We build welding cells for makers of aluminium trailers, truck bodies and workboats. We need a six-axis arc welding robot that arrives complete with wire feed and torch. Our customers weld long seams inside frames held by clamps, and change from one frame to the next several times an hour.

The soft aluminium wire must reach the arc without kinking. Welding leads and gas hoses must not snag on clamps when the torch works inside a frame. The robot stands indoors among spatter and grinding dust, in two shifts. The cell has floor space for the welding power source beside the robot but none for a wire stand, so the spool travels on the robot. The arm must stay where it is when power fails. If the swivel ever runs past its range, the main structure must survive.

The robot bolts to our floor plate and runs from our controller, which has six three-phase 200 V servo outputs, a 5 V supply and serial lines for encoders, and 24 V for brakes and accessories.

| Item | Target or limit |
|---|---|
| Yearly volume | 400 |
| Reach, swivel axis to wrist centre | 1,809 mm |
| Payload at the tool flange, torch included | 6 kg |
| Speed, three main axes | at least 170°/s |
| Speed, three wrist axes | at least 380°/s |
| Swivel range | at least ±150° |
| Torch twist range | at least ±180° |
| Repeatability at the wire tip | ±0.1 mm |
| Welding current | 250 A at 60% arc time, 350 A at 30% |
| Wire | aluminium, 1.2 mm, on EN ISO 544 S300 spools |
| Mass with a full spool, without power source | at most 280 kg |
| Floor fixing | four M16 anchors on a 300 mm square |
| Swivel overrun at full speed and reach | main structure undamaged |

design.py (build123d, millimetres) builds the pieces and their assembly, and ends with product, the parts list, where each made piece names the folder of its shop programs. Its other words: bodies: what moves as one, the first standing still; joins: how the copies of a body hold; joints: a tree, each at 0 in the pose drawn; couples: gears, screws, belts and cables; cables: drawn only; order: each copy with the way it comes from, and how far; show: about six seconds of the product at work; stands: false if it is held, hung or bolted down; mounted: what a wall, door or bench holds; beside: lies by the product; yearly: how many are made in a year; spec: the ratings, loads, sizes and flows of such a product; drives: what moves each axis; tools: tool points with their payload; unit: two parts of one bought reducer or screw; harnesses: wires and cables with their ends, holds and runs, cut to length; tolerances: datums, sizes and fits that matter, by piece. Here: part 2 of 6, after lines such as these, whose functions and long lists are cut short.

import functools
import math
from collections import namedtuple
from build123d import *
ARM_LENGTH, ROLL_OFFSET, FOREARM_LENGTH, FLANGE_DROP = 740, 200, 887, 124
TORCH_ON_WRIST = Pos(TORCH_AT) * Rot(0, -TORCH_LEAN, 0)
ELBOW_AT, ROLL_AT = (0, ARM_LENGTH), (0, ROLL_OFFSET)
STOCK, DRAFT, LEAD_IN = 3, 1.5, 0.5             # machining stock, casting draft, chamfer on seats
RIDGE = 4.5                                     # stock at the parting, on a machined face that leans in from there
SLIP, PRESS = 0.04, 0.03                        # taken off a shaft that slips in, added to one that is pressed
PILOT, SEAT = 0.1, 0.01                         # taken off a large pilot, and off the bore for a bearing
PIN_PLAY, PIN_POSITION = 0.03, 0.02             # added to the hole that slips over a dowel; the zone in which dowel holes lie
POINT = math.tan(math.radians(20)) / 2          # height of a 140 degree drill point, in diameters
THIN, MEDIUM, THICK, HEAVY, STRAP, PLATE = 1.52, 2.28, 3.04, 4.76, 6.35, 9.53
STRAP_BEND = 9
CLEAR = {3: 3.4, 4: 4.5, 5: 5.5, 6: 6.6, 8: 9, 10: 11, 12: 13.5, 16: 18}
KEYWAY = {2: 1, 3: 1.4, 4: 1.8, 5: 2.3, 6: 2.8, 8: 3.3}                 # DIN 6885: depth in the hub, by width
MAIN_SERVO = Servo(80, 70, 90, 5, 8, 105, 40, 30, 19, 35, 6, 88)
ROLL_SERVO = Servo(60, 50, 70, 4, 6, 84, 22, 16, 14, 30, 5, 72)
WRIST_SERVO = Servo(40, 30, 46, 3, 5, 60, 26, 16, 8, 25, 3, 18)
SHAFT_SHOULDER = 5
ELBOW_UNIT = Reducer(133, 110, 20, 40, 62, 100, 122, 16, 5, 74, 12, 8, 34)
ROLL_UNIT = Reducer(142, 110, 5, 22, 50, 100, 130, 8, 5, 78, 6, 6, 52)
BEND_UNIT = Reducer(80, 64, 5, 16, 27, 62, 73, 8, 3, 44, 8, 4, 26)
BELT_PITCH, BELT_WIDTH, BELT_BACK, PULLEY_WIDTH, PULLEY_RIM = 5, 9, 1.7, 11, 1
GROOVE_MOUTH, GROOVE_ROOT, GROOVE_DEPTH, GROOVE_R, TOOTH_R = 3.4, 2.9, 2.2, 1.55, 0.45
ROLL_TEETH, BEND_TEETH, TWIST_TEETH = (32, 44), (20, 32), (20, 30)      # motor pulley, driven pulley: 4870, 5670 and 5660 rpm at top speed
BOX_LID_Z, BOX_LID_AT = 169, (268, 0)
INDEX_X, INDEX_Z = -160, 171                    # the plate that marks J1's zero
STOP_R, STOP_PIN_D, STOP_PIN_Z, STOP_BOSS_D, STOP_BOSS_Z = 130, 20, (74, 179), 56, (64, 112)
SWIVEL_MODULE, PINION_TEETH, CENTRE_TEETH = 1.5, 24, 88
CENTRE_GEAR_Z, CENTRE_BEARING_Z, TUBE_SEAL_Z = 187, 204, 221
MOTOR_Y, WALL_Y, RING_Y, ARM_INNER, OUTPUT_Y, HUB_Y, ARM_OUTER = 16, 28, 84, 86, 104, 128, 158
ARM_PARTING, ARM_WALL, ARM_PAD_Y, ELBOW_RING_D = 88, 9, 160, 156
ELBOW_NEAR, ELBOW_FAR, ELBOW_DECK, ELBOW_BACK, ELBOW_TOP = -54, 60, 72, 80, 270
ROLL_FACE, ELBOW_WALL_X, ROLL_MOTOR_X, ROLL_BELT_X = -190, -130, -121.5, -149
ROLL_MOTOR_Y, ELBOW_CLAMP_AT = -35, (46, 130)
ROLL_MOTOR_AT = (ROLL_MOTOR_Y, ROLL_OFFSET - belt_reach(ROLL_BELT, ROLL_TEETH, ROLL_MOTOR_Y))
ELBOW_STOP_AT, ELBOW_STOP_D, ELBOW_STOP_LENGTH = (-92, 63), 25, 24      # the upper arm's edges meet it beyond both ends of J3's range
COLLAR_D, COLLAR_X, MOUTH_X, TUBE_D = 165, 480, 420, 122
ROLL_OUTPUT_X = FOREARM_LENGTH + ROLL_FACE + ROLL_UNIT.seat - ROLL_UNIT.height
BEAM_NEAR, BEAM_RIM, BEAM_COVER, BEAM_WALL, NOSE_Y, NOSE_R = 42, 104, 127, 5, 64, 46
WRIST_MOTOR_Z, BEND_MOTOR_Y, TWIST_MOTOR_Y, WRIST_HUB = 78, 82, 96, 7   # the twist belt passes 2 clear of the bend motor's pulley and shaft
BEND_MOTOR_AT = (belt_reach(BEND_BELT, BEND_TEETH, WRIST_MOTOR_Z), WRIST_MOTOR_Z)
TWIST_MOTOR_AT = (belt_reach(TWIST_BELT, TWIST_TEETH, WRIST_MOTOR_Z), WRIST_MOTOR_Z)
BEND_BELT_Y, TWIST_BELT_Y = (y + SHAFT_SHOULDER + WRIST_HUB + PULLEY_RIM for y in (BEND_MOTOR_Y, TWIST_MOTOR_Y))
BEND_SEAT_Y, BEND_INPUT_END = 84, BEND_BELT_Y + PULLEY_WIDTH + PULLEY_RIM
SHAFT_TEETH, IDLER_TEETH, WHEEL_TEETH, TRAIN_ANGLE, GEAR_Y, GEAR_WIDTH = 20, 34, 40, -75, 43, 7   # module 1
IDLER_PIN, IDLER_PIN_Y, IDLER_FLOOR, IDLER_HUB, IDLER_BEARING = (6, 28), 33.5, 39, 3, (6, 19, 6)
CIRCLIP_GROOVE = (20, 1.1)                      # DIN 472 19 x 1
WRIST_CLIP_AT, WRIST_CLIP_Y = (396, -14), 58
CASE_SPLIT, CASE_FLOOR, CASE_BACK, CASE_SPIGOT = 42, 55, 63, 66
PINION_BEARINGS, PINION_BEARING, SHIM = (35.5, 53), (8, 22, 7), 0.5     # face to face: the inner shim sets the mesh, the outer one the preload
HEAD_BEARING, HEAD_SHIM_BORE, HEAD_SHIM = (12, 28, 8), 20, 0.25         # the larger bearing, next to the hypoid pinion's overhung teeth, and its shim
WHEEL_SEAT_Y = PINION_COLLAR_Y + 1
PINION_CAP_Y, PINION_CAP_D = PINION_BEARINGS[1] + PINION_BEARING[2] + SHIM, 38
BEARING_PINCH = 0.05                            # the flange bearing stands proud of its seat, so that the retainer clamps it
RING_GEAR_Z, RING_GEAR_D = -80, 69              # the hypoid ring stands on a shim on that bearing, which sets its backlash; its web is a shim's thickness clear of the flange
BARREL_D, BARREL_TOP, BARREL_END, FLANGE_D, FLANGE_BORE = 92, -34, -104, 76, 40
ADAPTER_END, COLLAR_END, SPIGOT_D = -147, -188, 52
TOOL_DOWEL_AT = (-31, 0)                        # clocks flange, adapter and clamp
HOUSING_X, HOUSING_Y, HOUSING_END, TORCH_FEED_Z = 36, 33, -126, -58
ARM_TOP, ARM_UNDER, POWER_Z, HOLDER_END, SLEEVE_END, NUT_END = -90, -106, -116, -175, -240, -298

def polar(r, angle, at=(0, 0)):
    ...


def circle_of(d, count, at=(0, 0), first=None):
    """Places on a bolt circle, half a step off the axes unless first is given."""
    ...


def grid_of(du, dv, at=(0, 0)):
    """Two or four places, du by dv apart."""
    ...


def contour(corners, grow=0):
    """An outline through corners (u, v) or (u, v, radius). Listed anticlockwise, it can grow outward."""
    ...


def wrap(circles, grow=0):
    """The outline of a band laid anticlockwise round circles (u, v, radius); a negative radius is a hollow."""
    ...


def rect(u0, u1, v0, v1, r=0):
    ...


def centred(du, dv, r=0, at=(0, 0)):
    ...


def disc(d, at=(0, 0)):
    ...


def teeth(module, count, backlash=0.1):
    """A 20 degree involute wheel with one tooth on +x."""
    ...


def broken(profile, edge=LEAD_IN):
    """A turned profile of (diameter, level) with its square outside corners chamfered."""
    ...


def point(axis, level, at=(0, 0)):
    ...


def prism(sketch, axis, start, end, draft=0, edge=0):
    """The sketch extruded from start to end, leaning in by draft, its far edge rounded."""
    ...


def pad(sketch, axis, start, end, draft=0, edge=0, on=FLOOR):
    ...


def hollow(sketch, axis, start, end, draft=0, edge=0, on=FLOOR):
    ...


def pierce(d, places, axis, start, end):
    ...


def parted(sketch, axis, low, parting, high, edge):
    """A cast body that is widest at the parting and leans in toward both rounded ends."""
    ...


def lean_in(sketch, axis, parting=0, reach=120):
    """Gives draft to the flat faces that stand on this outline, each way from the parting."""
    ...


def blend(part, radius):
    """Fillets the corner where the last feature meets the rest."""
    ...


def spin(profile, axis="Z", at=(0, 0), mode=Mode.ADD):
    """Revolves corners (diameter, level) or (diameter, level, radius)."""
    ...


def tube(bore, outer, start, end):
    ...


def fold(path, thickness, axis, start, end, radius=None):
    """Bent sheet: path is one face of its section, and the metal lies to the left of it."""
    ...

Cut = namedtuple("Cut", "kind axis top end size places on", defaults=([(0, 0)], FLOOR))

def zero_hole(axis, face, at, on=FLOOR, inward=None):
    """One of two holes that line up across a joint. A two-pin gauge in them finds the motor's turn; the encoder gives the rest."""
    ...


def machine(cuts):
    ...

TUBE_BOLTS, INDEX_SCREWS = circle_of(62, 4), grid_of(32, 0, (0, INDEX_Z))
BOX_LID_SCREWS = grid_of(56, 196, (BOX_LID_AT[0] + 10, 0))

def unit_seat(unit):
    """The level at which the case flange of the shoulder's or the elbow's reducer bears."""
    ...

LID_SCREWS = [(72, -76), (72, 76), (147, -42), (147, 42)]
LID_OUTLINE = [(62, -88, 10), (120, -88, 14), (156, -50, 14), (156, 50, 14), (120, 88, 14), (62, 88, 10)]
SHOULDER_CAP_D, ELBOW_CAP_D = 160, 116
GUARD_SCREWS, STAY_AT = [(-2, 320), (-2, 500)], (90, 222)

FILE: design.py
# ================================================================ elbow
ELBOW_OUTLINE = [(76, -76, 70), (76, ELBOW_DECK - 2, 18), (ELBOW_WALL_X - 12, ELBOW_DECK - 2, 12), (ELBOW_WALL_X - 12, 190, 18), (-180, 190, 18),
                 (-176, 95, 30), (-48, -76, 74)]
CHIN_AT, CHIN_SLOPE = (-127, 1), 30             # buffer seat under the sloping front
CHIN_OUTLINE = [(*polar(-17, CHIN_SLOPE, CHIN_AT), 8), polar(54, CHIN_SLOPE, CHIN_AT), (-150, 66), (-150, 128), (-180, 122, 10), (-198, 74, 10)]
CHIN_BOSSES = [polar(up, CHIN_SLOPE + 90, polar(back, CHIN_SLOPE, CHIN_AT)) for up, back in ((14, 8), (14, 24), (92, -6), (92, 10))]
CHIN = Pos(point("Y", -16, CHIN_AT)) * Rot(0, 180 - CHIN_SLOPE, 0)
MOUNT_SCREWS, VALVE_SCREWS = grid_of(28, 0, (-42, 24)), grid_of(0, 36, (48, -18))
COVER_EARS, COVER_FOOT, BELT_GUARD_SCREWS = grid_of(64, 0, (0, 259)), (26, 30), grid_of(92, 0, (0, 230))
SUPPORT_SCREWS, MOTOR_GUARD_SCREWS = grid_of(0, 18, (-146, -24)), grid_of(0, 44, (-34, 28))
ELBOW_CUTS = {
    "ring face": Cut("face", "Y", RING_Y + STOCK, RING_Y, rect(-125, 81, -81, 95)),
    "flange well": Cut("recess", "Y", RING_Y, unit_seat(ELBOW_UNIT), ELBOW_UNIT.outer + 2),
    "elbow seat": Cut("bore", "Y", unit_seat(ELBOW_UNIT), WALL_Y, ELBOW_UNIT.spigot),
    "motor pilot": Cut("bore", "Y", WALL_Y, MOTOR_Y - STOCK - 1, MAIN_SERVO.pilot),      # through the seat and in its set-up, so that the input gear runs true
    "elbow bolts": Cut("tap", "Y", unit_seat(ELBOW_UNIT), 48, 5, circle_of(ELBOW_UNIT.circle, ELBOW_UNIT.count)),
    "motor pad": Cut("recess", "Y", MOTOR_Y - STOCK, MOTOR_Y, 110),
    "motor lead-in": Cut("lead-in", "Y", MOTOR_Y, WALL_Y, MAIN_SERVO.pilot),
    "motor screws": Cut("tap", "Y", MOTOR_Y, WALL_Y + 2, 5, circle_of(MAIN_SERVO.circle, 4)),
    "grease ports": Cut("tap", "Y", MOTOR_Y, WALL_Y + 2, 6, grid_of(95, 0)),
    "roll face": Cut("recess", "X", ROLL_FACE - STOCK, ROLL_FACE, 160, [ROLL_AT]),
    "roll pilot": Cut("bore", "X", ROLL_FACE, ROLL_FACE + 6, ROLL_UNIT.spigot, [ROLL_AT]),
    "pulley way": Cut("recess", "X", ROLL_FACE + 6, ROLL_FACE + 23, 82, [ROLL_AT]),
    "roll bolts": Cut("tap", "X", ROLL_FACE, ROLL_FACE + 12, 5, circle_of(ROLL_UNIT.circle, ROLL_UNIT.count, ROLL_AT)),
    "guard pad": Cut("face", "X", ELBOW_BACK + STOCK, ELBOW_BACK, rect(-50, 4, -10, 66)),
    "guard screws": Cut("tap", "X", ELBOW_BACK, ELBOW_BACK - 10, 5, MOTOR_GUARD_SCREWS),
    "deck": Cut("pocket", "Z", ELBOW_DECK + STOCK, ELBOW_DECK, rect(-70, 68, -50, 52, 9)),
    "support pad": Cut("pocket", "Z", ELBOW_TOP + STOCK, ELBOW_TOP, rect(-162, -128, -44, 20, 9)),
    "mount screws": Cut("tap", "Z", ELBOW_DECK, ELBOW_DECK - 9, 5, MOUNT_SCREWS),
    "valve screws": Cut("tap", "Z", ELBOW_DECK, ELBOW_DECK - 11, 5, VALVE_SCREWS),
    "cover foot": Cut("tap", "Z", ELBOW_DECK, ELBOW_DECK - 9, 5, [COVER_FOOT]),
    "support screws": Cut("tap", "Z", ELBOW_TOP, ELBOW_TOP - 12, 5, SUPPORT_SCREWS),
    "cover ears": Cut("tap", "X", ELBOW_WALL_X, ELBOW_WALL_X - 9, 5, COVER_EARS),
    "belt guard screws": Cut("tap", "X", ELBOW_WALL_X, ELBOW_WALL_X - 9, 4, BELT_GUARD_SCREWS),
    "buffer screws": Cut("tap", "Z", 0.5, -12, 5, grid_of(0, 36), CHIN),
    "stop screw": Cut("tap", "Y", RING_Y, RING_Y - 24, 12, [ELBOW_STOP_AT]),
    "bracket holes": Cut("tap", "Y", -82, -72, 5, grid_of(0, 44, (-150, 223))),
    "J3 zero": zero_hole("X", ELBOW_RING_D / 2, (RING_Y - 8, 0)),
    "J4 zero": zero_hole("Y", -ELBOW_RING_D / 2, (ROLL_FACE + 8, ROLL_OFFSET)),
}


def elbow_room():
    """The belt chamber behind the roll reducer and the hollow under it"""
    with BuildPart() as room:
        pad(wrap([(*ROLL_AT, 44), (*ROLL_MOTOR_AT, 33), (22, 120, 32)]), "X", ELBOW_WALL_X + 2, ROLL_FACE + 22, DRAFT, 5)
        pad(contour([(-140, 110), (-168, 110), (-166, 92, 10), (-78, -22, 5), (-66, 30, 60), (-48, 56, 4), (-140, 56, 8)]), "Y", -45, 45)
    return room.part


@functools.cache
def cast_elbow_housing():
    with BuildPart() as housing:
        add(parted(contour(ELBOW_OUTLINE), "Y", ELBOW_NEAR, 0, ELBOW_FAR, 7))
        add(parted(contour(CHIN_OUTLINE), "Y", ELBOW_NEAR - 3, 0, 24, 5))
        pad(disc(ELBOW_RING_D), "Y", RING_Y + STOCK, ELBOW_FAR - 6, edge=2)
        hollow(rect(-60, 60, ELBOW_DECK - 2, 90), "Y", 50, 68)
        spin([(0, ROLL_FACE - STOCK), (ELBOW_RING_D, ROLL_FACE - STOCK), (ELBOW_RING_D, -164, 6), (0, -164)], "X", ROLL_AT)
        pad(contour([(-52, 52, 12), (56, 52, 10), (64, 110, 40), (64, ELBOW_TOP - 2, 22), (-66, ELBOW_TOP - 2, 22), (-66, 185, 40), (-76, 150, 40), (-76, 88, 30)]),
            "X", ELBOW_WALL_X, -175, DRAFT, 8)
        # pads for the motor mount, the conduit support, the motor guard and a user's bracket; the horn for the transport stay
        pad(rect(-66, 64, -46, 48, 8), "Z", ELBOW_DECK - 8, ELBOW_DECK + STOCK)
        pad(rect(-159, -132, -41, 17, 8), "Z", ELBOW_TOP - 8, ELBOW_TOP + STOCK)
        pad(rect(-46, 0, -6, 62, 6), "X", ELBOW_BACK - 12, ELBOW_BACK + STOCK)
        pad(rect(-166, -134, 190, 256, 6), "Y", -50, -82, 3, 4)
        for at in CHIN_BOSSES:
            pad(disc(11, at), "Y", ELBOW_NEAR, ELBOW_NEAR - 6, 8, 1.5)
        pad(wrap([(-140, 12, 12), (-105, 22, 15)]), "Y", 20, 80, DRAFT, 6)
        pad(wrap([(*ELBOW_STOP_AT, 16), (-62, 42, 20)]), "Y", ELBOW_FAR - 6, RING_Y + STOCK, DRAFT)
        hollow(rect(-112, -70, ELBOW_DECK - 1, 90), "Y", 50, 68)
        hollow(disc(122), "Y", ELBOW_NEAR - 4, MOTOR_Y - STOCK, 2, 3)
        spin([(0, WALL_Y + STOCK), (102, WALL_Y + STOCK, 4), (104, 65), (128, 65, 3), (130, RING_Y + STOCK), (0, RING_Y + STOCK)], "Y", mode=Mode.SUBTRACT)
        add(elbow_room(), mode=Mode.SUBTRACT)
    return housing.part


def make_elbow_housing():
    with BuildPart() as housing:
        add(cast_elbow_housing())
        machine(ELBOW_CUTS)
    return housing.part


HOOD_OUTLINE = [(ELBOW_WALL_X - 30, 40), (14, 40), (14, 156, 40), (-66, 252, 40), (ELBOW_WALL_X - 30, 252)]
BULGE_OUTLINE = [(-112, 84, 14), (-6, 84, 14), (-6, 150, 40), (-70, 226, 30), (-112, 226, 14)]
HOOD_NEAR, HOOD_PARTING, HOOD_FAR, HOOD_WALL, HOOD_FLANGE, BULGE_Y = -77, -10, 66, 4, 5, -94
HOOD_CUTS = {
    "front": Cut("face", "X", ELBOW_WALL_X - RIDGE, ELBOW_WALL_X, rect(-85, 75, 60, 275)),
    "underside": Cut("face", "Z", ELBOW_DECK - RIDGE, ELBOW_DECK, rect(-140, 45, -85, 75)),
    "ear seats": Cut("recess", "X", ELBOW_WALL_X + HOOD_FLANGE + RIDGE, ELBOW_WALL_X + HOOD_FLANGE, 11, COVER_EARS),
    "ears": Cut("drill", "X", ELBOW_WALL_X, ELBOW_WALL_X + HOOD_FLANGE + RIDGE, CLEAR[5], COVER_EARS),
    "foot seat": Cut("recess", "Z", ELBOW_DECK + HOOD_FLANGE + RIDGE, ELBOW_DECK + HOOD_FLANGE, 12, [COVER_FOOT]),
    "foot": Cut("drill", "Z", ELBOW_DECK, ELBOW_DECK + HOOD_FLANGE + RIDGE, CLEAR[6], [COVER_FOOT]),
}


def hood_room():
    """The inside, which runs on as prints through the open front and bottom, the conduits' way at the side and the welding leads' at the back."""
    with BuildPart() as room:
        add(parted(contour(HOOD_OUTLINE, -HOOD_WALL), "Y", HOOD_NEAR + HOOD_WALL, HOOD_PARTING, HOOD_FAR - HOOD_WALL, 12))
        pad(contour(BULGE_OUTLINE, -HOOD_WALL), "Y", HOOD_NEAR + 8, BULGE_Y + HOOD_WALL, 5, 4)
        hollow(rect(ELBOW_WALL_X - 40, ELBOW_WALL_X + HOOD_WALL + 1, 160, 260), "Y", HOOD_NEAR, -63, DRAFT)      # leaves a lip where the housing is narrower
        pad(rect(ELBOW_WALL_X - 18, -83, 87, 165, 14), "Y", HOOD_FAR - 14, HOOD_FAR + 10, 3)
        add(parted(rect(-60, 40, 152, 214, 14), "Y", -35, HOOD_PARTING, 26, 10))
    return room.part


@functools.cache
def cast_elbow_cover():
    """Its ears and its foot are flanges that run out from the parting, so that the pattern draws"""
    (near, ear_z), (far, _), back = *COVER_EARS, HOOD_FLANGE + STOCK
    with BuildPart() as cover:
        add(parted(contour(HOOD_OUTLINE), "Y", HOOD_NEAR, HOOD_PARTING, HOOD_FAR, 16))
        pad(contour(BULGE_OUTLINE), "Y", HOOD_NEAR + 2, BULGE_Y, 5, 8)
        blend(cover, 3)
        add(parted(rect(ELBOW_WALL_X - 20, ELBOW_WALL_X + back, ear_z - 20, ear_z + 10, 4), "Y", near - 9, HOOD_PARTING, far + 9, 2))
        add(parted(rect(0, COVER_FOOT[0] + 10, ELBOW_DECK - 20, ELBOW_DECK + back, 4), "Y", HOOD_PARTING - 8, HOOD_PARTING, COVER_FOOT[1] + 10, 2))
        lean_in(rect(ELBOW_WALL_X - RIDGE, 60, ELBOW_DECK - RIDGE, 300), "Y", HOOD_PARTING)
        add(hood_room(), mode=Mode.SUBTRACT)
    return cover.part


def make_elbow_cover():
    with BuildPart() as cover:
        add(cast_elbow_cover())
        machine(HOOD_CUTS)
    return cover.part


# ================================================================ forearm
COLLAR_BOLTS, COLLAR_PILOT, LINER_SEAT, BELL_END = circle_of(146, 8), 112, 62, FOREARM_LENGTH + ROLL_FACE - 2
COLLAR_BACK, TUBE_WEB_X, TUBE_WASHER = COLLAR_X + 13, ROLL_OUTPUT_X - 12, (6.4, 17, 3)      # an M6's 11 kN press on the machined faces with 57 MPa
ROLL_BOLTS, ROLL_DOWEL_AT, ROLL_DOWEL = circle_of(ROLL_UNIT.out_circle, ROLL_UNIT.out_count), (ROLL_UNIT.out_circle / 2, 0), (8, 16)
TUBE_CUTS = {
    "bell": Cut("face", "X", BELL_END + RIDGE, BELL_END, centred(170, 170)),
    "case room": Cut("recess", "X", BELL_END, ROLL_OUTPUT_X + 18, ROLL_UNIT.outer + 5),
    "spigot room": Cut("recess", "X", ROLL_OUTPUT_X + 18, ROLL_OUTPUT_X + 4, ROLL_UNIT.spigot + 5),
    "output pilot": Cut("bore", "X", ROLL_OUTPUT_X + 4, ROLL_OUTPUT_X, ROLL_UNIT.output),
    "liner seat": Cut("bore", "X", ROLL_OUTPUT_X, ROLL_OUTPUT_X - 8, LINER_SEAT),
    "output bolts": Cut("drill", "X", ROLL_OUTPUT_X, TUBE_WEB_X - STOCK - 1, CLEAR[6], ROLL_BOLTS),
    "dowel": Cut("ream", "X", ROLL_OUTPUT_X, ROLL_OUTPUT_X - ROLL_DOWEL[1] / 2, ROLL_DOWEL[0], [ROLL_DOWEL_AT]),
    "collar": Cut("face", "X", COLLAR_X - RIDGE, COLLAR_X, centred(170, 170)),
    "ring seat": Cut("bore", "X", COLLAR_X, COLLAR_X + 5, COLLAR_PILOT),
    "washer seats": Cut("recess", "X", TUBE_WEB_X - STOCK, TUBE_WEB_X, TUBE_WASHER[1] + 1, ROLL_BOLTS),
    "collar bolts": Cut("drill", "X", COLLAR_X, COLLAR_BACK + 6, CLEAR[6], COLLAR_BOLTS),
    "collar back": Cut("back face", "X", COLLAR_BACK, COLLAR_BACK + 6, TUBE_D + 6),
    "J4 zero": zero_hole("Y", -COLLAR_D / 2, (BELL_END - 10, 0)),
}
TUBE_OUTSIDE = [(TUBE_D + 10, COLLAR_BACK), (TUBE_D, COLLAR_BACK + 7, 8), (TUBE_D + 3, 596, 3), (TUBE_D + 12, 600, 3), (TUBE_D + 12, 626, 16),
                (COLLAR_D - 12, 640, 12), (COLLAR_D - 10, 660, 4), (COLLAR_D, 664, 4), (COLLAR_D, BELL_END + RIDGE + 1)]
TUBE_INSIDE = [(104, COLLAR_X - 40), (104, COLLAR_X + 16), (TUBE_D - 14, COLLAR_X + 30), (TUBE_D - 10, TUBE_WEB_X - STOCK, 6), (56, TUBE_WEB_X - STOCK + 1, 3),
               (56, ROLL_OUTPUT_X + STOCK - 1, 3), (94, ROLL_OUTPUT_X + STOCK), (108, ROLL_OUTPUT_X + 9), (109, ROLL_OUTPUT_X + 20), (140, ROLL_OUTPUT_X + 21, 3), (141, BELL_END + 40)]


def tube_room():
    """The bore, with a print at each end."""
    with BuildPart() as room:
        spin([(0, TUBE_INSIDE[0][1]), *TUBE_INSIDE, (0, TUBE_INSIDE[-1][1])], "X")
        lean_in(rect(TUBE_INSIDE[0][1] + 1, TUBE_INSIDE[-1][1] - 1, -100, 100), "Z")
    return room.part


@functools.cache
def cast_forearm_tube():
    with BuildPart() as body:
        pad(disc(COLLAR_D), "X", COLLAR_X - RIDGE - 1, COLLAR_BACK + RIDGE + 1)
        lean_in(rect(COLLAR_X - RIDGE, COLLAR_BACK + RIDGE, -100, 100), "Z")
        spin([(0, TUBE_OUTSIDE[0][1]), *TUBE_OUTSIDE, (0, TUBE_OUTSIDE[-1][1])], "X")
        lean_in(rect(MOUTH_X, BELL_END + RIDGE, -100, 100), "Z")
        add(tube_room(), mode=Mode.SUBTRACT)
    return body.part


def make_forearm_tube():
    with BuildPart() as body:
        add(cast_forearm_tube())
        machine(TUBE_CUTS)
    return body.part


BEAM_OUTLINE = [(0, 0, NOSE_R), (316, -26, -20), (372, -28, 22), (430, -28, 22), (432, 91, 20), (335, -90, 200)]
COVER_SCREWS = [(60, -32), (60, 50), (200, -14), (200, 78), (440, -38), (286, 96)]
RIB_KNOTS, RIB_TOP = [COVER_SCREWS[0], (130, 68), COVER_SCREWS[2], COVER_SCREWS[5]], 86      # against twisting
WEB = Pos(146, 0, -23) * Rot(0, 6, 0)
PLATE_SLOTS = grid_of(0, 22, (-31, 0))
BEND_PLATE_SCREWS = [(BEND_MOTOR_AT[0] + u, BEND_MOTOR_AT[1] + v) for u, v in PLATE_SLOTS]
TWIST_PLATE_SCREWS = [(TWIST_MOTOR_AT[0] - u, TWIST_MOTOR_AT[1] + v) for u, v in PLATE_SLOTS]
FOREARM_CUTS = {
    "rim": Cut("face", "Y", BEAM_RIM + STOCK, BEAM_RIM, rect(-50, 456, -54, 115)),
    "bend ledge": Cut("pocket", "Y", BEND_MOTOR_Y + STOCK, BEND_MOTOR_Y, rect(308, 336, 50, 99, 5)),
    "twist ledge": Cut("pocket", "Y", BEAM_RIM, TWIST_MOTOR_Y, rect(422, 447, 50, 99, 5)),
    "bend plate screws": Cut("tap", "Y", BEND_MOTOR_Y, BEND_MOTOR_Y - 10, 4, BEND_PLATE_SCREWS),
    "twist plate screws": Cut("tap", "Y", TWIST_MOTOR_Y, TWIST_MOTOR_Y - 10, 4, TWIST_PLATE_SCREWS),
    "cover screws": Cut("tap", "Y", BEAM_RIM, BEAM_RIM - 10, 4, COVER_SCREWS),
    "clip screw": Cut("tap", "Y", WRIST_CLIP_Y, WRIST_CLIP_Y - 9, 4, [WRIST_CLIP_AT]),
    "nose": Cut("recess", "Y", NOSE_Y - STOCK, NOSE_Y, 2 * NOSE_R + 8),
    "bend seat": Cut("bore", "Y", NOSE_Y, BEND_SEAT_Y, BEND_UNIT.outer),
    "spigot way": Cut("recess", "Y", BEND_SEAT_Y, BEND_SEAT_Y + 11, BEND_UNIT.spigot + 1),
    "bend bolts": Cut("tap", "Y", BEND_SEAT_Y, BEND_SEAT_Y + 11, 3, circle_of(BEND_UNIT.circle, BEND_UNIT.count)),
    "collar": Cut("face", "X", COLLAR_X + STOCK, COLLAR_X, centred(170, 170)),
    "ring seat": Cut("bore", "X", COLLAR_X, COLLAR_X - 5, COLLAR_PILOT),
    "mouth": Cut("recess", "X", MOUTH_X + 14, MOUTH_X - 1, 48),
    "collar bolts": Cut("tap", "X", COLLAR_X, COLLAR_X - 17, 6, COLLAR_BOLTS),
    "J5 zero": zero_hole("X", -NOSE_R, (BEND_SEAT_Y + 4, 0)),
}


def forearm_room():
    """The belt trough and the motor box, less their ribs, ledges and screw bosses"""
    with BuildPart() as room:
        pad(wrap(BEAM_OUTLINE, -BEAM_WALL), "Y", BEAM_RIM + STOCK, BEAM_NEAR + BEAM_WALL + 1, 1, 4)
        hollow(contour([(-60, 30), (156, 30), (156, BEAM_NEAR + 5), (108, NOSE_Y + 8, 20), (50, NOSE_Y + 8, 5), (47, BEND_SEAT_Y + 9, 3), (-60, BEND_SEAT_Y + 9)]), "Z", -60, 120)
        pad(rect(328, 432, 54, 101, 5), "Y", 60, -22, edge=2)
        hollow(rect(310, 329, 53, 112, 4), "Y", BEAM_NEAR, BEND_MOTOR_Y + STOCK - 1)
        hollow(rect(430, 460, 53, 112, 4), "Y", BEAM_NEAR, TWIST_MOTOR_Y + STOCK - 1)
        for at in COVER_SCREWS:
            hollow(disc(14, at), "Y", BEAM_NEAR, BEAM_RIM + STOCK + 1, 1)
        for a, b in zip(RIB_KNOTS, RIB_KNOTS[1:]):
            hollow(wrap([(*a, 3.2), (*b, 3)]), "Y", BEAM_NEAR, RIB_TOP, 1)
        hollow(disc(15, WRIST_CLIP_AT), "Y", BEAM_NEAR, WRIST_CLIP_Y, 2)
    return room.part


def collar_room():
    """The hollow of the collar, with the mouth and the way for the wrist motors' wires"""
    with BuildPart() as room:
        spin([(0, MOUTH_X - 2), (42, MOUTH_X - 2), (42, MOUTH_X + 13), (96, MOUTH_X + 13, 6), (106, COLLAR_X - 12), (106, COLLAR_X + 40), (0, COLLAR_X + 40)], "X")
        pad(contour([(436, 20), (468, 20), (468, 48, 8), (438, 78, 6), (415, 78), (415, 52), (436, 46, 6)]), "Z", -26, 26)
    return room.part


def motor_box(inset=0):
    return prism(contour([(320, 47, 9), (447, 47, 9), (447, 107, 9), (320, 107, 9)], -inset), "Y", BEAM_NEAR + 8, -28, 1, 6)


def box_blend():
    """The fillet between the motor box and the beam, as far as the beam reaches."""
    with BuildPart() as cove:
        pad(rect(300, 470, 30, 125), "Y", BEAM_NEAR + 0.3, BEAM_NEAR + 4)
        add(motor_box(0.3))
        fillet(cove.edges(Select.NEW).group_by(Axis.Y)[0], 8)
        add(prism(wrap(BEAM_OUTLINE, -7), "Y", BEAM_NEAR - 10, BEAM_NEAR + 3), mode=Mode.INTERSECT)
    return cove.part


@functools.cache
def cast_forearm():
    with BuildPart() as forearm:
        pad(wrap(BEAM_OUTLINE), "Y", BEAM_RIM + STOCK, BEAM_NEAR - 4, 1)
        # the beam steps back to clear the wrist
        hollow(contour([(-60, 20), (470, 20), (470, BEAM_NEAR), (152, BEAM_NEAR, 20), (106, NOSE_Y + 2, 20), (-60, NOSE_Y + 2)]), "Z", -60, 120)
        fillet([e for e in forearm.edges() if e.bounding_box().max.Y < NOSE_Y + 3 and e.bounding_box().size.X > 0.5], 4)
        pad(disc(2 * NOSE_R - 3), "Y", NOSE_Y + 8, NOSE_Y - STOCK)
        # collar, motor box, and the web under the torch cable
        spin([(0, MOUTH_X), (126, MOUTH_X, 10), (152, 444, 20), (153, 456, 2), (COLLAR_D, 458, 4), (COLLAR_D, COLLAR_X + STOCK), (0, COLLAR_X + STOCK)], "X")
        blend(forearm, 2)
        add(motor_box())
        add(box_blend())
        pad(contour([(150, -22), (440, -53), (440, 0), (150, -10)]), "Y", BEAM_NEAR + 3, BEAM_NEAR + 9)
        add(WEB * parted(contour([(0, BEAM_NEAR + 1), (296, -52, 10), (296, BEAM_NEAR + 10), (0, BEAM_NEAR + 10)]), "Z", -4, 0, 4, 2))
        add(forearm_room(), mode=Mode.SUBTRACT)
        add(collar_room(), mode=Mode.SUBTRACT)
    return forearm.part


def make_forearm():
    with BuildPart() as forearm:
        add(cast_forearm())
        machine(FOREARM_CUTS)
    return forearm.part


FOREARM_COVER_CUTS = {
    "rim": Cut("face", "Y", BEAM_RIM - STOCK, BEAM_RIM, rect(-50, 456, -54, 115)),
    "screws": Cut("drill", "Y", BEAM_RIM, BEAM_RIM + 9, CLEAR[4], COVER_SCREWS),
    "heads": Cut("recess", "Y", BEAM_COVER, BEAM_RIM + 7, 11, COVER_SCREWS),
}


def cover_room():
    with BuildPart() as room:
        pad(wrap(BEAM_OUTLINE, -9), "Y", BEAM_RIM - 20, BEAM_COVER - 4, 2, 3)
        for at in COVER_SCREWS:
            hollow(disc(20, at), "Y", BEAM_COVER, BEAM_RIM - 21, 2)
    return room.part


@functools.cache
def cast_forearm_cover():
    with BuildPart() as cover:
        pad(wrap(BEAM_OUTLINE), "Y", BEAM_RIM - STOCK, BEAM_RIM + 8, 2, 2)
        pad(wrap(BEAM_OUTLINE, -6), "Y", BEAM_RIM + 6, BEAM_COVER, 4, 7)
        blend(cover, 3)
        add(cover_room(), mode=Mode.SUBTRACT)
    return cover.part


def make_forearm_cover():
    with BuildPart() as cover:
        add(cast_forearm_cover())
        machine(FOREARM_COVER_CUTS)
    return cover.part


# ================================================================ wrist
IDLER_AT = polar((SHAFT_TEETH + IDLER_TEETH) / 2, TRAIN_ANGLE)
WHEEL_AT = polar((IDLER_TEETH + WHEEL_TEETH) / 2, TRAIN_ANGLE, IDLER_AT)
CASE_OUTLINE = [(0, 0, 44), (-14, -90, 12), (*WHEEL_AT, 34)]
CASE_SCREWS, CASE_BACK_SCREWS, CASE_DOWELS = [polar(36, a) for a in (10, 90, 170)], [(-14, -90), (-22, -58)], [polar(36, a) for a in (50, 130)]
BEND_BOLTS = circle_of(BEND_UNIT.out_circle, BEND_UNIT.out_count, first=TRAIN_ANGLE + 180 / BEND_UNIT.out_count)
PINION_CAP_SCREWS = circle_of(29, 4, WHEEL_AT, TRAIN_ANGLE + 45)

CASE_PORT, BARREL_PORT, TWIST_ZERO = (50, -12), (0, -62), Rot(0, 0, -15)      # grease goes in at the spur gears and out past the hypoid ring
RETAINER_SCREWS = circle_of(84, 6, first=0)
CASE_SPIGOT_D = BEND_UNIT.outer - 4
CASE_CUTS = {
    "shaft gear room": Cut("recess", "Y", CASE_SPLIT, CASE_FLOOR, 54),
    "idler room": Cut("recess", "Y", CASE_SPLIT, CASE_FLOOR, 42, [IDLER_AT]),
    "wheel room": Cut("recess", "Y", CASE_SPLIT, PINION_BEARINGS[1], 48, [WHEEL_AT]),
    "shaft bearing": Cut("bore", "Y", CASE_FLOOR, CASE_FLOOR + 5, 16 - SEAT),
    "pinion bearing": Cut("bore", "Y", PINION_BEARINGS[1], PINION_CAP_Y + 1, PINION_BEARING[1] + SEAT, [WHEEL_AT]),
    "shaft way": Cut("recess", "Y", CASE_FLOOR + 5, CASE_BACK + 1, 13),
    "idler pin": Cut("ream", "Y", CASE_FLOOR, CASE_BACK + 1, IDLER_PIN[0], [IDLER_AT]),
    "dowels": Cut("ream", "Y", CASE_SPLIT, CASE_SPIGOT + 1, 6, CASE_DOWELS),
    "output bolts": Cut("drill", "Y", CASE_FLOOR, CASE_BACK + 1, CLEAR[BEND_UNIT.out_screw], BEND_BOLTS),
    "body screws": Cut("tap", "Y", CASE_SPLIT, CASE_SPLIT + 11, 4, CASE_SCREWS),
    "output pilot": Cut("bore", "Y", CASE_SPIGOT, CASE_BACK - 1, BEND_UNIT.output),
    "cap seat": Cut("recess", "Y", CASE_BACK, PINION_CAP_Y, PINION_CAP_D + 1, [WHEEL_AT]),
    "cap screws": Cut("tap", "Y", PINION_CAP_Y, PINION_BEARINGS[1] - 1.5, 3, PINION_CAP_SCREWS),
    "port seat": Cut("recess", "X", -45, -39, 12, [CASE_PORT]),
    "grease port": Cut("tap", "X", -39, -21, 6, [CASE_PORT]),
    "J5 zero": zero_hole("X", -44, (CASE_BACK - 5, 0)),
    "back heads": Cut("recess", "Y", CASE_BACK, CASE_BACK - 8, 8, CASE_BACK_SCREWS),
    "back screws": Cut("drill", "Y", CASE_BACK - 8, CASE_SPLIT - 1, CLEAR[4], CASE_BACK_SCREWS),
}


def make_wrist_case():
    with BuildPart() as case:
        pad(wrap(CASE_OUTLINE), "Y", CASE_SPLIT, CASE_BACK)
        pad(disc(CASE_SPIGOT_D), "Y", CASE_BACK, CASE_SPIGOT)
        machine(CASE_CUTS)
    return case.part


WRIST_WALL_Y, WRIST_SEAT_Y = 32, 34.5           # the side plate's inner face at the parting, and the seats of its screws
WRIST_CUTS = {
    "joint face": Cut("face", "Y", BARREL_D / 2 + 1, CASE_SPLIT, rect(-50, 55, -112, 50)),
    "pinion bearing": Cut("bore", "Y", CASE_SPLIT, PINION_BEARINGS[0] - HEAD_SHIM, HEAD_BEARING[1] + SEAT, [WHEEL_AT]),
    "pinion way": Cut("recess", "Y", PINION_BEARINGS[0] - HEAD_SHIM, 20, HEAD_SHIM_BORE - 1, [WHEEL_AT]),
    "idler room": Cut("recess", "Y", CASE_SPLIT, IDLER_FLOOR, 28, [IDLER_AT]),
    "idler pin": Cut("ream", "Y", IDLER_FLOOR, IDLER_PIN_Y - 0.5, IDLER_PIN[0] + PIN_PLAY, [IDLER_AT]),
    "dowels": Cut("ream", "Y", CASE_SPLIT, 30, 6 + PIN_PLAY, CASE_DOWELS),
    "screws": Cut("drill", "Y", CASE_SPLIT, 30, CLEAR[4], CASE_SCREWS),
    "back screws": Cut("tap", "Y", CASE_SPLIT, 26, 4, CASE_BACK_SCREWS),
    "end": Cut("face", "Z", BARREL_END - RIDGE, BARREL_END + BEARING_PINCH, centred(96, 96)),
    "flange bearing": Cut("bore", "Z", BARREL_END, BARREL_END + 8, 76),
    "skirt room": Cut("recess", "Z", BARREL_END + 8, -86, 72),
    "ring gear room": Cut("recess", "Z", -86, -67, RING_GEAR_D + 1),
    "pinion room": Cut("recess", "Z", -67, -50, 66),      # narrower, so that the pinion's shim has a whole shoulder
    "seal seat": Cut("bore", "Z", -50, -45, 56),
    "mouth": Cut("recess", "Z", -45, BARREL_TOP + 1, 48),
    "retainer screws": Cut("tap", "Z", BARREL_END, BARREL_END + 8, 3, RETAINER_SCREWS),
    "port seat": Cut("recess", "Y", -BARREL_D / 2 - 1, 1 - BARREL_D / 2, 11, [BARREL_PORT]),
    "grease port": Cut("tap", "Y", 1 - BARREL_D / 2, -30, 6, [BARREL_PORT]),
    "screw seats": Cut("recess", "Y", WRIST_WALL_Y - 1, WRIST_SEAT_Y, 9, CASE_SCREWS),
    "J6 zero": zero_hole("Y", -BARREL_D / 2, (0, BARREL_END + 6), TWIST_ZERO),
}


def wrist_room():
    """The barrel's bore, with a print at each end."""
    low, high = BARREL_END - 36, BARREL_TOP + 22
    with BuildPart() as room:
        spin([(0, low - 1), (42, low - 1), (42, BARREL_END - 12), (66, BARREL_END - RIDGE - 1), (66, -72, 3), (60, -68, 3), (60, -54, 3), (42, -52, 3), (42, high + 1), (0, high + 1)])
        lean_in(rect(-60, 60, low, high), "X")
    return room.part


def barrel_pad():
    """Its flanks lie flat enough to leave the sand on either side of the barrel."""
    with BuildPart() as raised:
        pad(centred(21, 31, 10, (0, -66)), "X", 41.5, BARREL_D / 2 + 2, 32)
        add(prism(disc(BARREL_D + 2), "Z", BARREL_END, BARREL_TOP), mode=Mode.INTERSECT)
    return raised.part


@functools.cache
def cast_wrist_body():
    """Parted through the axes of J5 and J6."""
    with BuildPart() as boss:
        pad(wrap([(0, 0, 27), (0, IDLER_AT[1], 19)]), "Y", 34, 27, 30)
        lean_in(rect(28.6, 60, -120, 60), "X")
    with BuildPart() as body:
        pad(wrap([*CASE_OUTLINE[:2], (0, -96, 6.5), CASE_OUTLINE[2]]), "Y", CASE_SPLIT + RIDGE + 1, WRIST_WALL_Y - 1, 2, 3)
        lean_in(rect(WRIST_WALL_Y, CASE_SPLIT + RIDGE, -120, 60), "X")
        add(boss.part)
        with BuildPart():
            spin([(0, BARREL_END - RIDGE - 1), (BARREL_D, BARREL_END - RIDGE - 1), (BARREL_D, -88, 2), (BARREL_D - 5, -85, 2), (BARREL_D - 5, -48, 8), (64, BARREL_TOP + 1), (0, BARREL_TOP + 1)])
            lean_in(rect(-60, 60, BARREL_END - RIDGE, BARREL_TOP), "X")
            add([Rot(0, 0, angle) * barrel_pad() for angle in (-150, -90, -30)])
        pad(wrap([(-20, -56, 9), (-13, -88, 9), (*WHEEL_AT, 20)]), "Y", 35, 10)
        add(wrist_room(), mode=Mode.SUBTRACT)
    return body.part


def make_wrist_body():
    with BuildPart() as body:
        add(cast_wrist_body())
        machine(WRIST_CUTS)
    return body.part


HOLDER_SCREWS, PINCH_AT, ARM_SEAT = grid_of(0, 28, (48, 0)), (38, -168), ARM_TOP - 2.5
CLAMP_CUTS = {
    "top": Cut("recess", "Z", ADAPTER_END + STOCK, ADAPTER_END, FLANGE_D + 4),
    "seat": Cut("bore", "Z", ADAPTER_END, COLLAR_END - 12, SPIGOT_D),
    "dowel": Cut("ream", "Z", ADAPTER_END, ADAPTER_END - 7, 4, [TOOL_DOWEL_AT]),
    "holder pad": Cut("pocket", "Z", ARM_UNDER - STOCK, ARM_UNDER, rect(26, 68, -34, 34, 9), on=TORCH_ON_WRIST),
    "holder screws": Cut("drill", "Z", ARM_UNDER, ARM_TOP + 1, CLEAR[6], HOLDER_SCREWS, TORCH_ON_WRIST),
    "screw seats": Cut("recess", "Z", ARM_TOP, ARM_SEAT, 12, HOLDER_SCREWS, TORCH_ON_WRIST),
    "pinch head": Cut("recess", "Y", -22, -12, 12, [PINCH_AT]),
    "pinch way": Cut("drill", "Y", -12, 0, CLEAR[6], [PINCH_AT]),
    "pinch screw": Cut("tap", "Y", 0, 19, 6, [PINCH_AT]),
    "slit": Cut("slit", "Y", -1, 1, rect(20, 60, COLLAR_END - 12, ADAPTER_END + 5)),
}


CLAMP_ARM = [(HOUSING_X + 1, ARM_UNDER - STOCK), (61, ARM_UNDER - STOCK), (65, ARM_UNDER + 1), (128, ARM_UNDER + 1), (146, -72), (128, -68, 6), (108, ARM_TOP, 20), (HOUSING_X + 1, ARM_TOP)]


def clamp_room():
    """The collar's bore, with a print at each end."""
    bore, low, high = SPIGOT_D - 2 * STOCK, COLLAR_END - 30, ADAPTER_END + 30
    with BuildPart() as room:
        spin([(0, low - 1), (bore, low - 1), (bore, ADAPTER_END + STOCK + 1), (32, ADAPTER_END + 8), (32, high + 1), (0, high + 1)])
        lean_in(rect(-60, 60, low, high), "Y")
    return room.part


@functools.cache
def cast_torch_clamp():
    """Parted on its plane of symmetry."""
    with BuildPart() as clamp:
        pad(disc(70), "Z", COLLAR_END - 1, ADAPTER_END + STOCK + 1)
        lean_in(rect(-60, 60, COLLAR_END, ADAPTER_END + STOCK), "Y")
        add(parted(rect(20, 49, COLLAR_END + 5, ADAPTER_END - 6, 8), "Y", -16, 0, 16, 3))
        blend(clamp, 3)
        add(TORCH_ON_WRIST * parted(contour(CLAMP_ARM), "Y", -24, 0, 24, 0))
        add(clamp_room(), mode=Mode.SUBTRACT)
    return clamp.part


def make_torch_clamp():
    with BuildPart() as clamp:
        add(cast_torch_clamp())
        machine(CLAMP_CUTS)
    return clamp.part


# ================================================================ gears, pulleys and turned parts of the joints
def keyway(shaft, width):
    """DIN 6885 keyway, on +x of its bore."""
    return rect(0, shaft / 2 + KEYWAY[width], -width / 2, width / 2)


def cone(wide, narrow, level, way):
    """The step that a drill's point leaves, running on along way."""
    return [(wide, level), (narrow, level + way * (wide - narrow) * POINT)]


def turned(profile, cuts=None):
    with BuildPart() as piece:
        spin(profile)
        machine(cuts)
    return piece.part


def geared(profile, module, count, cuts=None, key=None):
    """A turned blank whose rim is hobbed."""
    low, high = min(z for _, z in profile) - 1, max(z for _, z in profile) + 1
    with BuildPart() as gear:
        spin(profile)
        add(prism(teeth(module, count), "Z", low, high), mode=Mode.INTERSECT)
        machine(cuts)
        if key:
            hollow(keyway(*key), "Z", low, high)
    return gear.part


def tip_d(module, count):
    return module * (count + 2)


CABLE_TUBE = broken([(46, -6), (74, -6), (74, 0), (48 - SLIP, 0), (48 - SLIP, 153), (46.5, 155), (44, 155), (42, 151), (42, -3)])
CABLE_TUBE_CUTS = {"screws": Cut("drill", "Z", -6, 1, CLEAR[5], TUBE_BOLTS)}
STOP_PIN = broken(tube(0, STOP_PIN_D + PRESS, 0, STOP_PIN_Z[1] - STOP_PIN_Z[0]), 1)
SLEEVE_BOLTS, GEAR_WEB = circle_of(84, 6), 8
CENTRE_GEAR = [(61, 0), (tip_d(SWIVEL_MODULE, CENTRE_TEETH), 0), (tip_d(SWIVEL_MODULE, CENTRE_TEETH), 14), (112, 14), (104, GEAR_WEB), (61, GEAR_WEB), (60, GEAR_WEB - 0.5), (60, 0.5)]
CENTRE_SPACER = broken(tube(60.2, 66, GEAR_WEB, CENTRE_BEARING_Z - CENTRE_GEAR_Z), 0.3)
CENTRE_GEAR_CUTS = {"bolts": Cut("drill", "Z", 0, 9, CLEAR[5], SLEEVE_BOLTS)}
PINION = [(20, 0), (29, 0), (30, 0.5), (30, 15), (tip_d(SWIVEL_MODULE, PINION_TEETH), 15), (tip_d(SWIVEL_MODULE, PINION_TEETH), 31), (20, 31), (19, 30.5), (19, 0.5)]
SHAFT_END = TWIST_BELT_Y + PULLEY_WIDTH + PULLEY_RIM - GEAR_Y
TWIST_SHAFT = [(0, 0), (tip_d(1, SHAFT_TEETH), 0), (tip_d(1, SHAFT_TEETH), GEAR_WIDTH), (10.4, GEAR_WIDTH), (10.4, CASE_FLOOR - GEAR_Y),
               (8, CASE_FLOOR - GEAR_Y), (8, SHAFT_END - 0.5), (7, SHAFT_END), (0, SHAFT_END)]
PULLEY_KEY_AT, WHEEL_KEY_AT = TWIST_BELT_Y + PULLEY_WIDTH / 2 - GEAR_Y, (WHEEL_SEAT_Y + PINION_BEARINGS[1]) / 2
WHEEL_RECESS, WHEEL_HUB = WHEEL_SEAT_Y - GEAR_Y, PINION_BEARINGS[1] - GEAR_Y      # the recess clears the head bearing; the hub's nose bears on the other one's inner ring
SHAFT_CUTS = {"keyseat": Cut("keyseat", "X", 4, 2.8, wrap([(0, -3, 1), (0, 3, 1)]), [(0, PULLEY_KEY_AT)])}
IDLER_SEAT = IDLER_BEARING[1] - SEAT
IDLER = [(19.6, -IDLER_HUB), (24.4, -IDLER_HUB), (25, 0.3 - IDLER_HUB), (25, -0.5), (26, 0), (tip_d(1, IDLER_TEETH), 0), (tip_d(1, IDLER_TEETH), GEAR_WIDTH),
         (16.5, GEAR_WIDTH), (16.5, IDLER_BEARING[2]), (IDLER_SEAT, IDLER_BEARING[2]), (IDLER_SEAT, 0.3 - IDLER_HUB)]
IDLER_CUTS = {"circlip groove": Cut("recess", "Z", -CIRCLIP_GROOVE[1], 0, CIRCLIP_GROOVE[0])}
WHEEL = [(8.6, WHEEL_RECESS), (HEAD_BEARING[1] + 1, WHEEL_RECESS), (HEAD_BEARING[1] + 3, 0), (tip_d(1, WHEEL_TEETH), 0), (tip_d(1, WHEEL_TEETH), GEAR_WIDTH), (16, GEAR_WIDTH),
         (16, WHEEL_HUB - 1), (12, WHEEL_HUB), (8.6, WHEEL_HUB), (8 - SEAT, WHEEL_HUB - 0.3), (8 - SEAT, WHEEL_RECESS + 0.3)]
CENTRING_RING = broken(tube(104, COLLAR_PILOT - PILOT, -4.9, 4.9))
ROLL_LINER = broken([(44, -8), (LINER_SEAT + 2 * PRESS, -8), (LINER_SEAT + 2 * PRESS, 0), (39, 0), (39, 108), (38, 108), (35, 105), (35, -3)])
FLANGE_SCREWS, RING_GEAR_SCREWS = circle_of(64, 6), circle_of(53, 6)
HOLLOW_FLANGE = broken([(50, -FLANGE_DROP), (FLANGE_D, -FLANGE_DROP), (FLANGE_D, -112), (64, -112), (64, BARREL_END), (60, BARREL_END), (60, RING_GEAR_Z - SHIM),
                        (46 - SLIP, RING_GEAR_Z - SHIM), (46 - SLIP, -44), (FLANGE_BORE, -44), (FLANGE_BORE, 3 - FLANGE_DROP), (50, 3 - FLANGE_DROP)])
FLANGE_CUTS = {"tool screws": Cut("tap", "Z", -FLANGE_DROP, 8 - FLANGE_DROP, 4, FLANGE_SCREWS),
               "ring gear screws": Cut("tap", "Z", RING_GEAR_Z - SHIM, -88, 3, RING_GEAR_SCREWS),
               "tool dowel": Cut("ream", "Z", -FLANGE_DROP, 7 - FLANGE_DROP, 4, [TOOL_DOWEL_AT]),
               "J6 zero": zero_hole("Y", -FLANGE_D / 2, (0, 6 - FLANGE_DROP), TWIST_ZERO)}
RETAINER = broken(tube(72, BARREL_D, BARREL_END - 7, BARREL_END))
RETAINER_CUTS = {"screws": Cut("drill", "Z", BARREL_END - 7, BARREL_END + 1, CLEAR[3], RETAINER_SCREWS)}


def make_cable_tube():
    return turned(CABLE_TUBE, CABLE_TUBE_CUTS)


def make_stop_pin():
    """Of quenched and tempered bar, not hardened further, so that it bends and doesn't break."""
    return turned(STOP_PIN)


def make_centre_spacer():
    """The shoulder that the centre bearing's inner ring is pressed against."""
    return turned(CENTRE_SPACER)


def make_centre_gear():
    return geared(CENTRE_GEAR, SWIVEL_MODULE, CENTRE_TEETH, CENTRE_GEAR_CUTS)


def make_swivel_pinion():
    return geared(PINION, SWIVEL_MODULE, PINION_TEETH, key=(MAIN_SERVO.shaft, MAIN_SERVO.key))


def make_twist_shaft():
    return geared(TWIST_SHAFT, 1, SHAFT_TEETH, SHAFT_CUTS)


def make_idler_gear():
    return geared(IDLER, 1, IDLER_TEETH, IDLER_CUTS)


def make_twist_gear():
    return geared(WHEEL, 1, WHEEL_TEETH, key=(8, 2))


def make_centring_ring():
    return turned(CENTRING_RING)


def make_roll_liner():
    """Keeps the cables off the fast input of the roll reducer."""
    return turned(ROLL_LINER)


def make_hollow_flange():
    return turned(HOLLOW_FLANGE, FLANGE_CUTS)


def make_bearing_retainer():
    return turned(RETAINER, RETAINER_CUTS)


# ================================================================ bought: HTD 5M pulleys, finish bored and keyed
Pulley = namedtuple("Pulley", "teeth bore key hub")
ROLL_HUB = ROLL_MOTOR_X - ROLL_BELT_X - SHAFT_SHOULDER - PULLEY_RIM - PULLEY_WIDTH
ROLL_PULLEYS = Pulley(ROLL_TEETH[0], ROLL_SERVO.shaft, ROLL_SERVO.key, ROLL_HUB), Pulley(ROLL_TEETH[1], 50, 4, 0)
WRIST_MOTOR_PULLEY = Pulley(BEND_TEETH[0], WRIST_SERVO.shaft, WRIST_SERVO.key, WRIST_HUB)
BEND_PULLEY, TWIST_PULLEY = Pulley(BEND_TEETH[1], 24, 3, 0), Pulley(TWIST_TEETH[1], 8, 2, 0)
PULLEY_LENGTH = PULLEY_WIDTH + 2 * PULLEY_RIM


def pulley_d(count):
    return round(count * BELT_PITCH / math.pi - 1.14, 1)


def pulley_teeth(count):
    """Grooves with round roots, flared flanks and rounded tips."""
    rim = pulley_d(count) / 2
    flank = [(math.sqrt(rim ** 2 - GROOVE_MOUTH ** 2 / 4), GROOVE_MOUTH / 2, TOOTH_R), (rim - GROOVE_DEPTH, GROOVE_ROOT / 2, GROOVE_R)]
    groove = [(u, -v, r) for u, v, r in flank] + flank[::-1]
    return contour([(*polar(v, 360 * k / count + 90, polar(u, 360 * k / count)), r) for k in range(count) for u, v, r in groove])


def set_screw_at(p):
    return 0, (p.hub or PULLEY_LENGTH) / 2


def pulley_cuts(p):
    return {"set screw": Cut("tap", "X", -(p.bore + 12 if p.hub else pulley_d(p.teeth)) / 2, 2 - p.bore / 2, 4, [set_screw_at(p)])}


def pulley(p):
    """Its face at z = 0 stops on a shoulder. The key carries the torque, and the set screw keeps it on."""
    with BuildPart() as wheel:
        pad(pulley_teeth(p.teeth), "Z", p.hub, p.hub + PULLEY_LENGTH)
        for z in (p.hub, p.hub + PULLEY_LENGTH - PULLEY_RIM):
            pad(disc(pulley_d(p.teeth) + 5), "Z", z, z + PULLEY_RIM)
        if p.hub:
            pad(disc(p.bore + 12), "Z", 0, p.hub)
        hollow(disc(p.bore), "Z", 0, p.hub + PULLEY_LENGTH)
        hollow(keyway(p.bore, p.key), "Z", 0, p.hub + PULLEY_LENGTH)
        machine(pulley_cuts(p))
    return wheel.part


def make_roll_motor_pulley():
    return pulley(ROLL_PULLEYS[0])


def make_roll_pulley():
    return pulley(ROLL_PULLEYS[1])


def make_wrist_motor_pulley():
    return pulley(WRIST_MOTOR_PULLEY)


def make_bend_pulley():
    return pulley(BEND_PULLEY)


def make_twist_pulley():
    return pulley(TWIST_PULLEY)


# ================================================================ covers, plates and brackets of the arm
def hub_cap(d):
    with BuildPart() as cap:
        pad(disc(d), "Z", 0, THIN)
        pierce(CLEAR[4], circle_of(d - 14, 3, first=0), "Z", 0, THIN)
    return cap.part


def make_shoulder_cap():
    return hub_cap(SHOULDER_CAP_D)


def make_elbow_cap():
    return hub_cap(ELBOW_CAP_D)


def make_turret_lid():
    with BuildPart() as lid:
        pad(contour(LID_OUTLINE), "Z", 0, MEDIUM)
        pierce(CLEAR[5], LID_SCREWS, "Z", 0, MEDIUM)
    return lid.part


def make_box_lid():
    """Over the hand hole through which the sockets are wired."""
    with BuildPart() as lid:
        pad(centred(100, 214, 6, BOX_LID_AT), "Z", 0, THIN)
        pierce(CLEAR[4], BOX_LID_SCREWS, "Z", 0, THIN)
    return lid.part


def make_index_plate():
    """Its notch stands under the turret's zero hole."""
    with BuildPart() as plate:
        pad(centred(48, 16, 3, (0, INDEX_Z)), "X", INDEX_X, INDEX_X - HEAVY)
        hollow(contour([(0, INDEX_Z + 2), (3, INDEX_Z + 9), (-3, INDEX_Z + 9)]), "X", INDEX_X, INDEX_X - HEAVY)
        pierce(CLEAR[5], INDEX_SCREWS, "X", INDEX_X, INDEX_X - HEAVY)
    return plate.part


CAP_SINK, CAP_FACE = 6.8, PINION_CAP_Y + THICK


def make_pinion_cap():
    """Takes the hypoid pinion's outward thrust."""
    with BuildPart() as cap:
        pad(disc(PINION_CAP_D, WHEEL_AT), "Y", PINION_CAP_Y, CAP_FACE)
        for at in PINION_CAP_SCREWS:
            spin([(0, PINION_CAP_Y), (CLEAR[3], PINION_CAP_Y), (CLEAR[3], CAP_FACE - (CAP_SINK - CLEAR[3]) / 2), (CAP_SINK, CAP_FACE), (0, CAP_FACE)], "Y", at, Mode.SUBTRACT)
    return cap.part


def make_conduit_guard():
    (x, low), (_, high) = GUARD_SCREWS
    with BuildPart() as guard:
        fold([(x - 10, ARM_PAD_Y), (x + 13, ARM_PAD_Y), (x + 13, ARM_PAD_Y + 37), (x + 50, ARM_PAD_Y + 37)], MEDIUM, "Z", low - 94, high + 24)
        pierce(CLEAR[4], GUARD_SCREWS, "Y", ARM_PAD_Y, ARM_PAD_Y + MEDIUM)
        for at in grid_of(12, high - low, (x + 32, (low + high) / 2 - 35)):      # for cable ties
            hollow(slot(3, 6, at, 90), "Y", ARM_PAD_Y + 30, ARM_PAD_Y + 40)
    return guard.part


def make_motor_guard():
    with BuildPart() as guard:
        fold([(ELBOW_BACK, 62), (ELBOW_BACK, -88), (-24, -88)], MEDIUM, "Y", -152, -20, 12)
        hollow(contour([(-30, -160), (30, -160), (-30, -100)]), "Z", -100, -80)
        hollow(contour([(-160, 70), (-160, 34), (-124, 70)]), "X", ELBOW_BACK, ELBOW_BACK + MEDIUM)
        pierce(CLEAR[5], [(-136, -66 + 42 * k) for k in range(3)], "X", ELBOW_BACK, ELBOW_BACK + MEDIUM)
        pierce(CLEAR[5], MOTOR_GUARD_SCREWS, "X", ELBOW_BACK, ELBOW_BACK + MEDIUM)
    return guard.part


def slot(d, travel, at, angle=0):
    return wrap([(*polar(travel / 2, angle + turn, at), d / 2) for turn in (0, 180)])


MOUNT_CUTS = {"motor screws": Cut("tap", "X", ROLL_MOTOR_X - STRAP, ROLL_MOTOR_X + 2, 4, circle_of(ROLL_SERVO.circle, 4, ROLL_MOTOR_AT)),
              "clamp screw": Cut("tap", "X", ROLL_MOTOR_X - STRAP, ROLL_MOTOR_X + 2.5, 6, [ELBOW_CLAMP_AT])}


def make_roll_motor_mount():
    """Slides on its slots to tension the roll belt"""
    x = ROLL_MOTOR_X - STRAP
    with BuildPart() as mount:
        fold([(x, 172), (x, ELBOW_DECK), (-18, ELBOW_DECK)], STRAP, "Y", 6, 58, STRAP_BEND)
        pad(contour([(-68, 80, 6), (-1, 80, 3), (-1, 94, 3), (6, 94, 3), (6, 90), (32, 90), (32, 151), (-68, 151, 6)]), "X", x, ROLL_MOTOR_X)
        hollow(rect(-80, 32, 151, 190, 6), "X", x, ROLL_MOTOR_X)
        pierce(ROLL_SERVO.pilot + 0.5, [ROLL_MOTOR_AT], "X", x, ROLL_MOTOR_X)
        for at in MOUNT_SCREWS:
            hollow(slot(CLEAR[5], 6, at, 90), "Z", ELBOW_DECK, ELBOW_DECK + STRAP)
        machine(MOUNT_CUTS)
    return mount.part


def make_belt_guard():
    """Keeps fingers and cables off the roll belt"""
    with BuildPart() as guard:
        pad(contour([(-58, 153, 4), (27, 153, 4), (27, 174, 4), (58, 174, 4), (58, 245, 14), (-58, 245, 14)]), "X", ELBOW_WALL_X, ELBOW_WALL_X + THIN)
        pierce(42, [ROLL_AT], "X", ELBOW_WALL_X, ELBOW_WALL_X + THIN)
        pierce(CLEAR[4], BELT_GUARD_SCREWS, "X", ELBOW_WALL_X, ELBOW_WALL_X + THIN)
    return guard.part


MOTOR_PLATE_CUTS = {"motor screws": Cut("tap", "Y", 0, THICK + 1.5, 3, circle_of(WRIST_SERVO.circle, 4))}


def make_wrist_motor_plate():
    """Slides on its slots to tension a wrist belt"""
    with BuildPart() as plate:
        pad(rect(-38, 21, -21, 21, 4), "Y", 0, THICK)
        pierce(WRIST_SERVO.pilot + 0.5, [(0, 0)], "Y", 0, THICK)
        for at in PLATE_SLOTS:
            hollow(slot(CLEAR[4], 3, at), "Y", 0, THICK)
        machine(MOTOR_PLATE_CUTS)
    return plate.part


VALVE_X, VALVE_BOX_SCREWS = 78, grid_of(30, 0, (-18, 130))
VALVE_EAR_Y, VALVE_CLAMP_AT = 16, (0, 184)
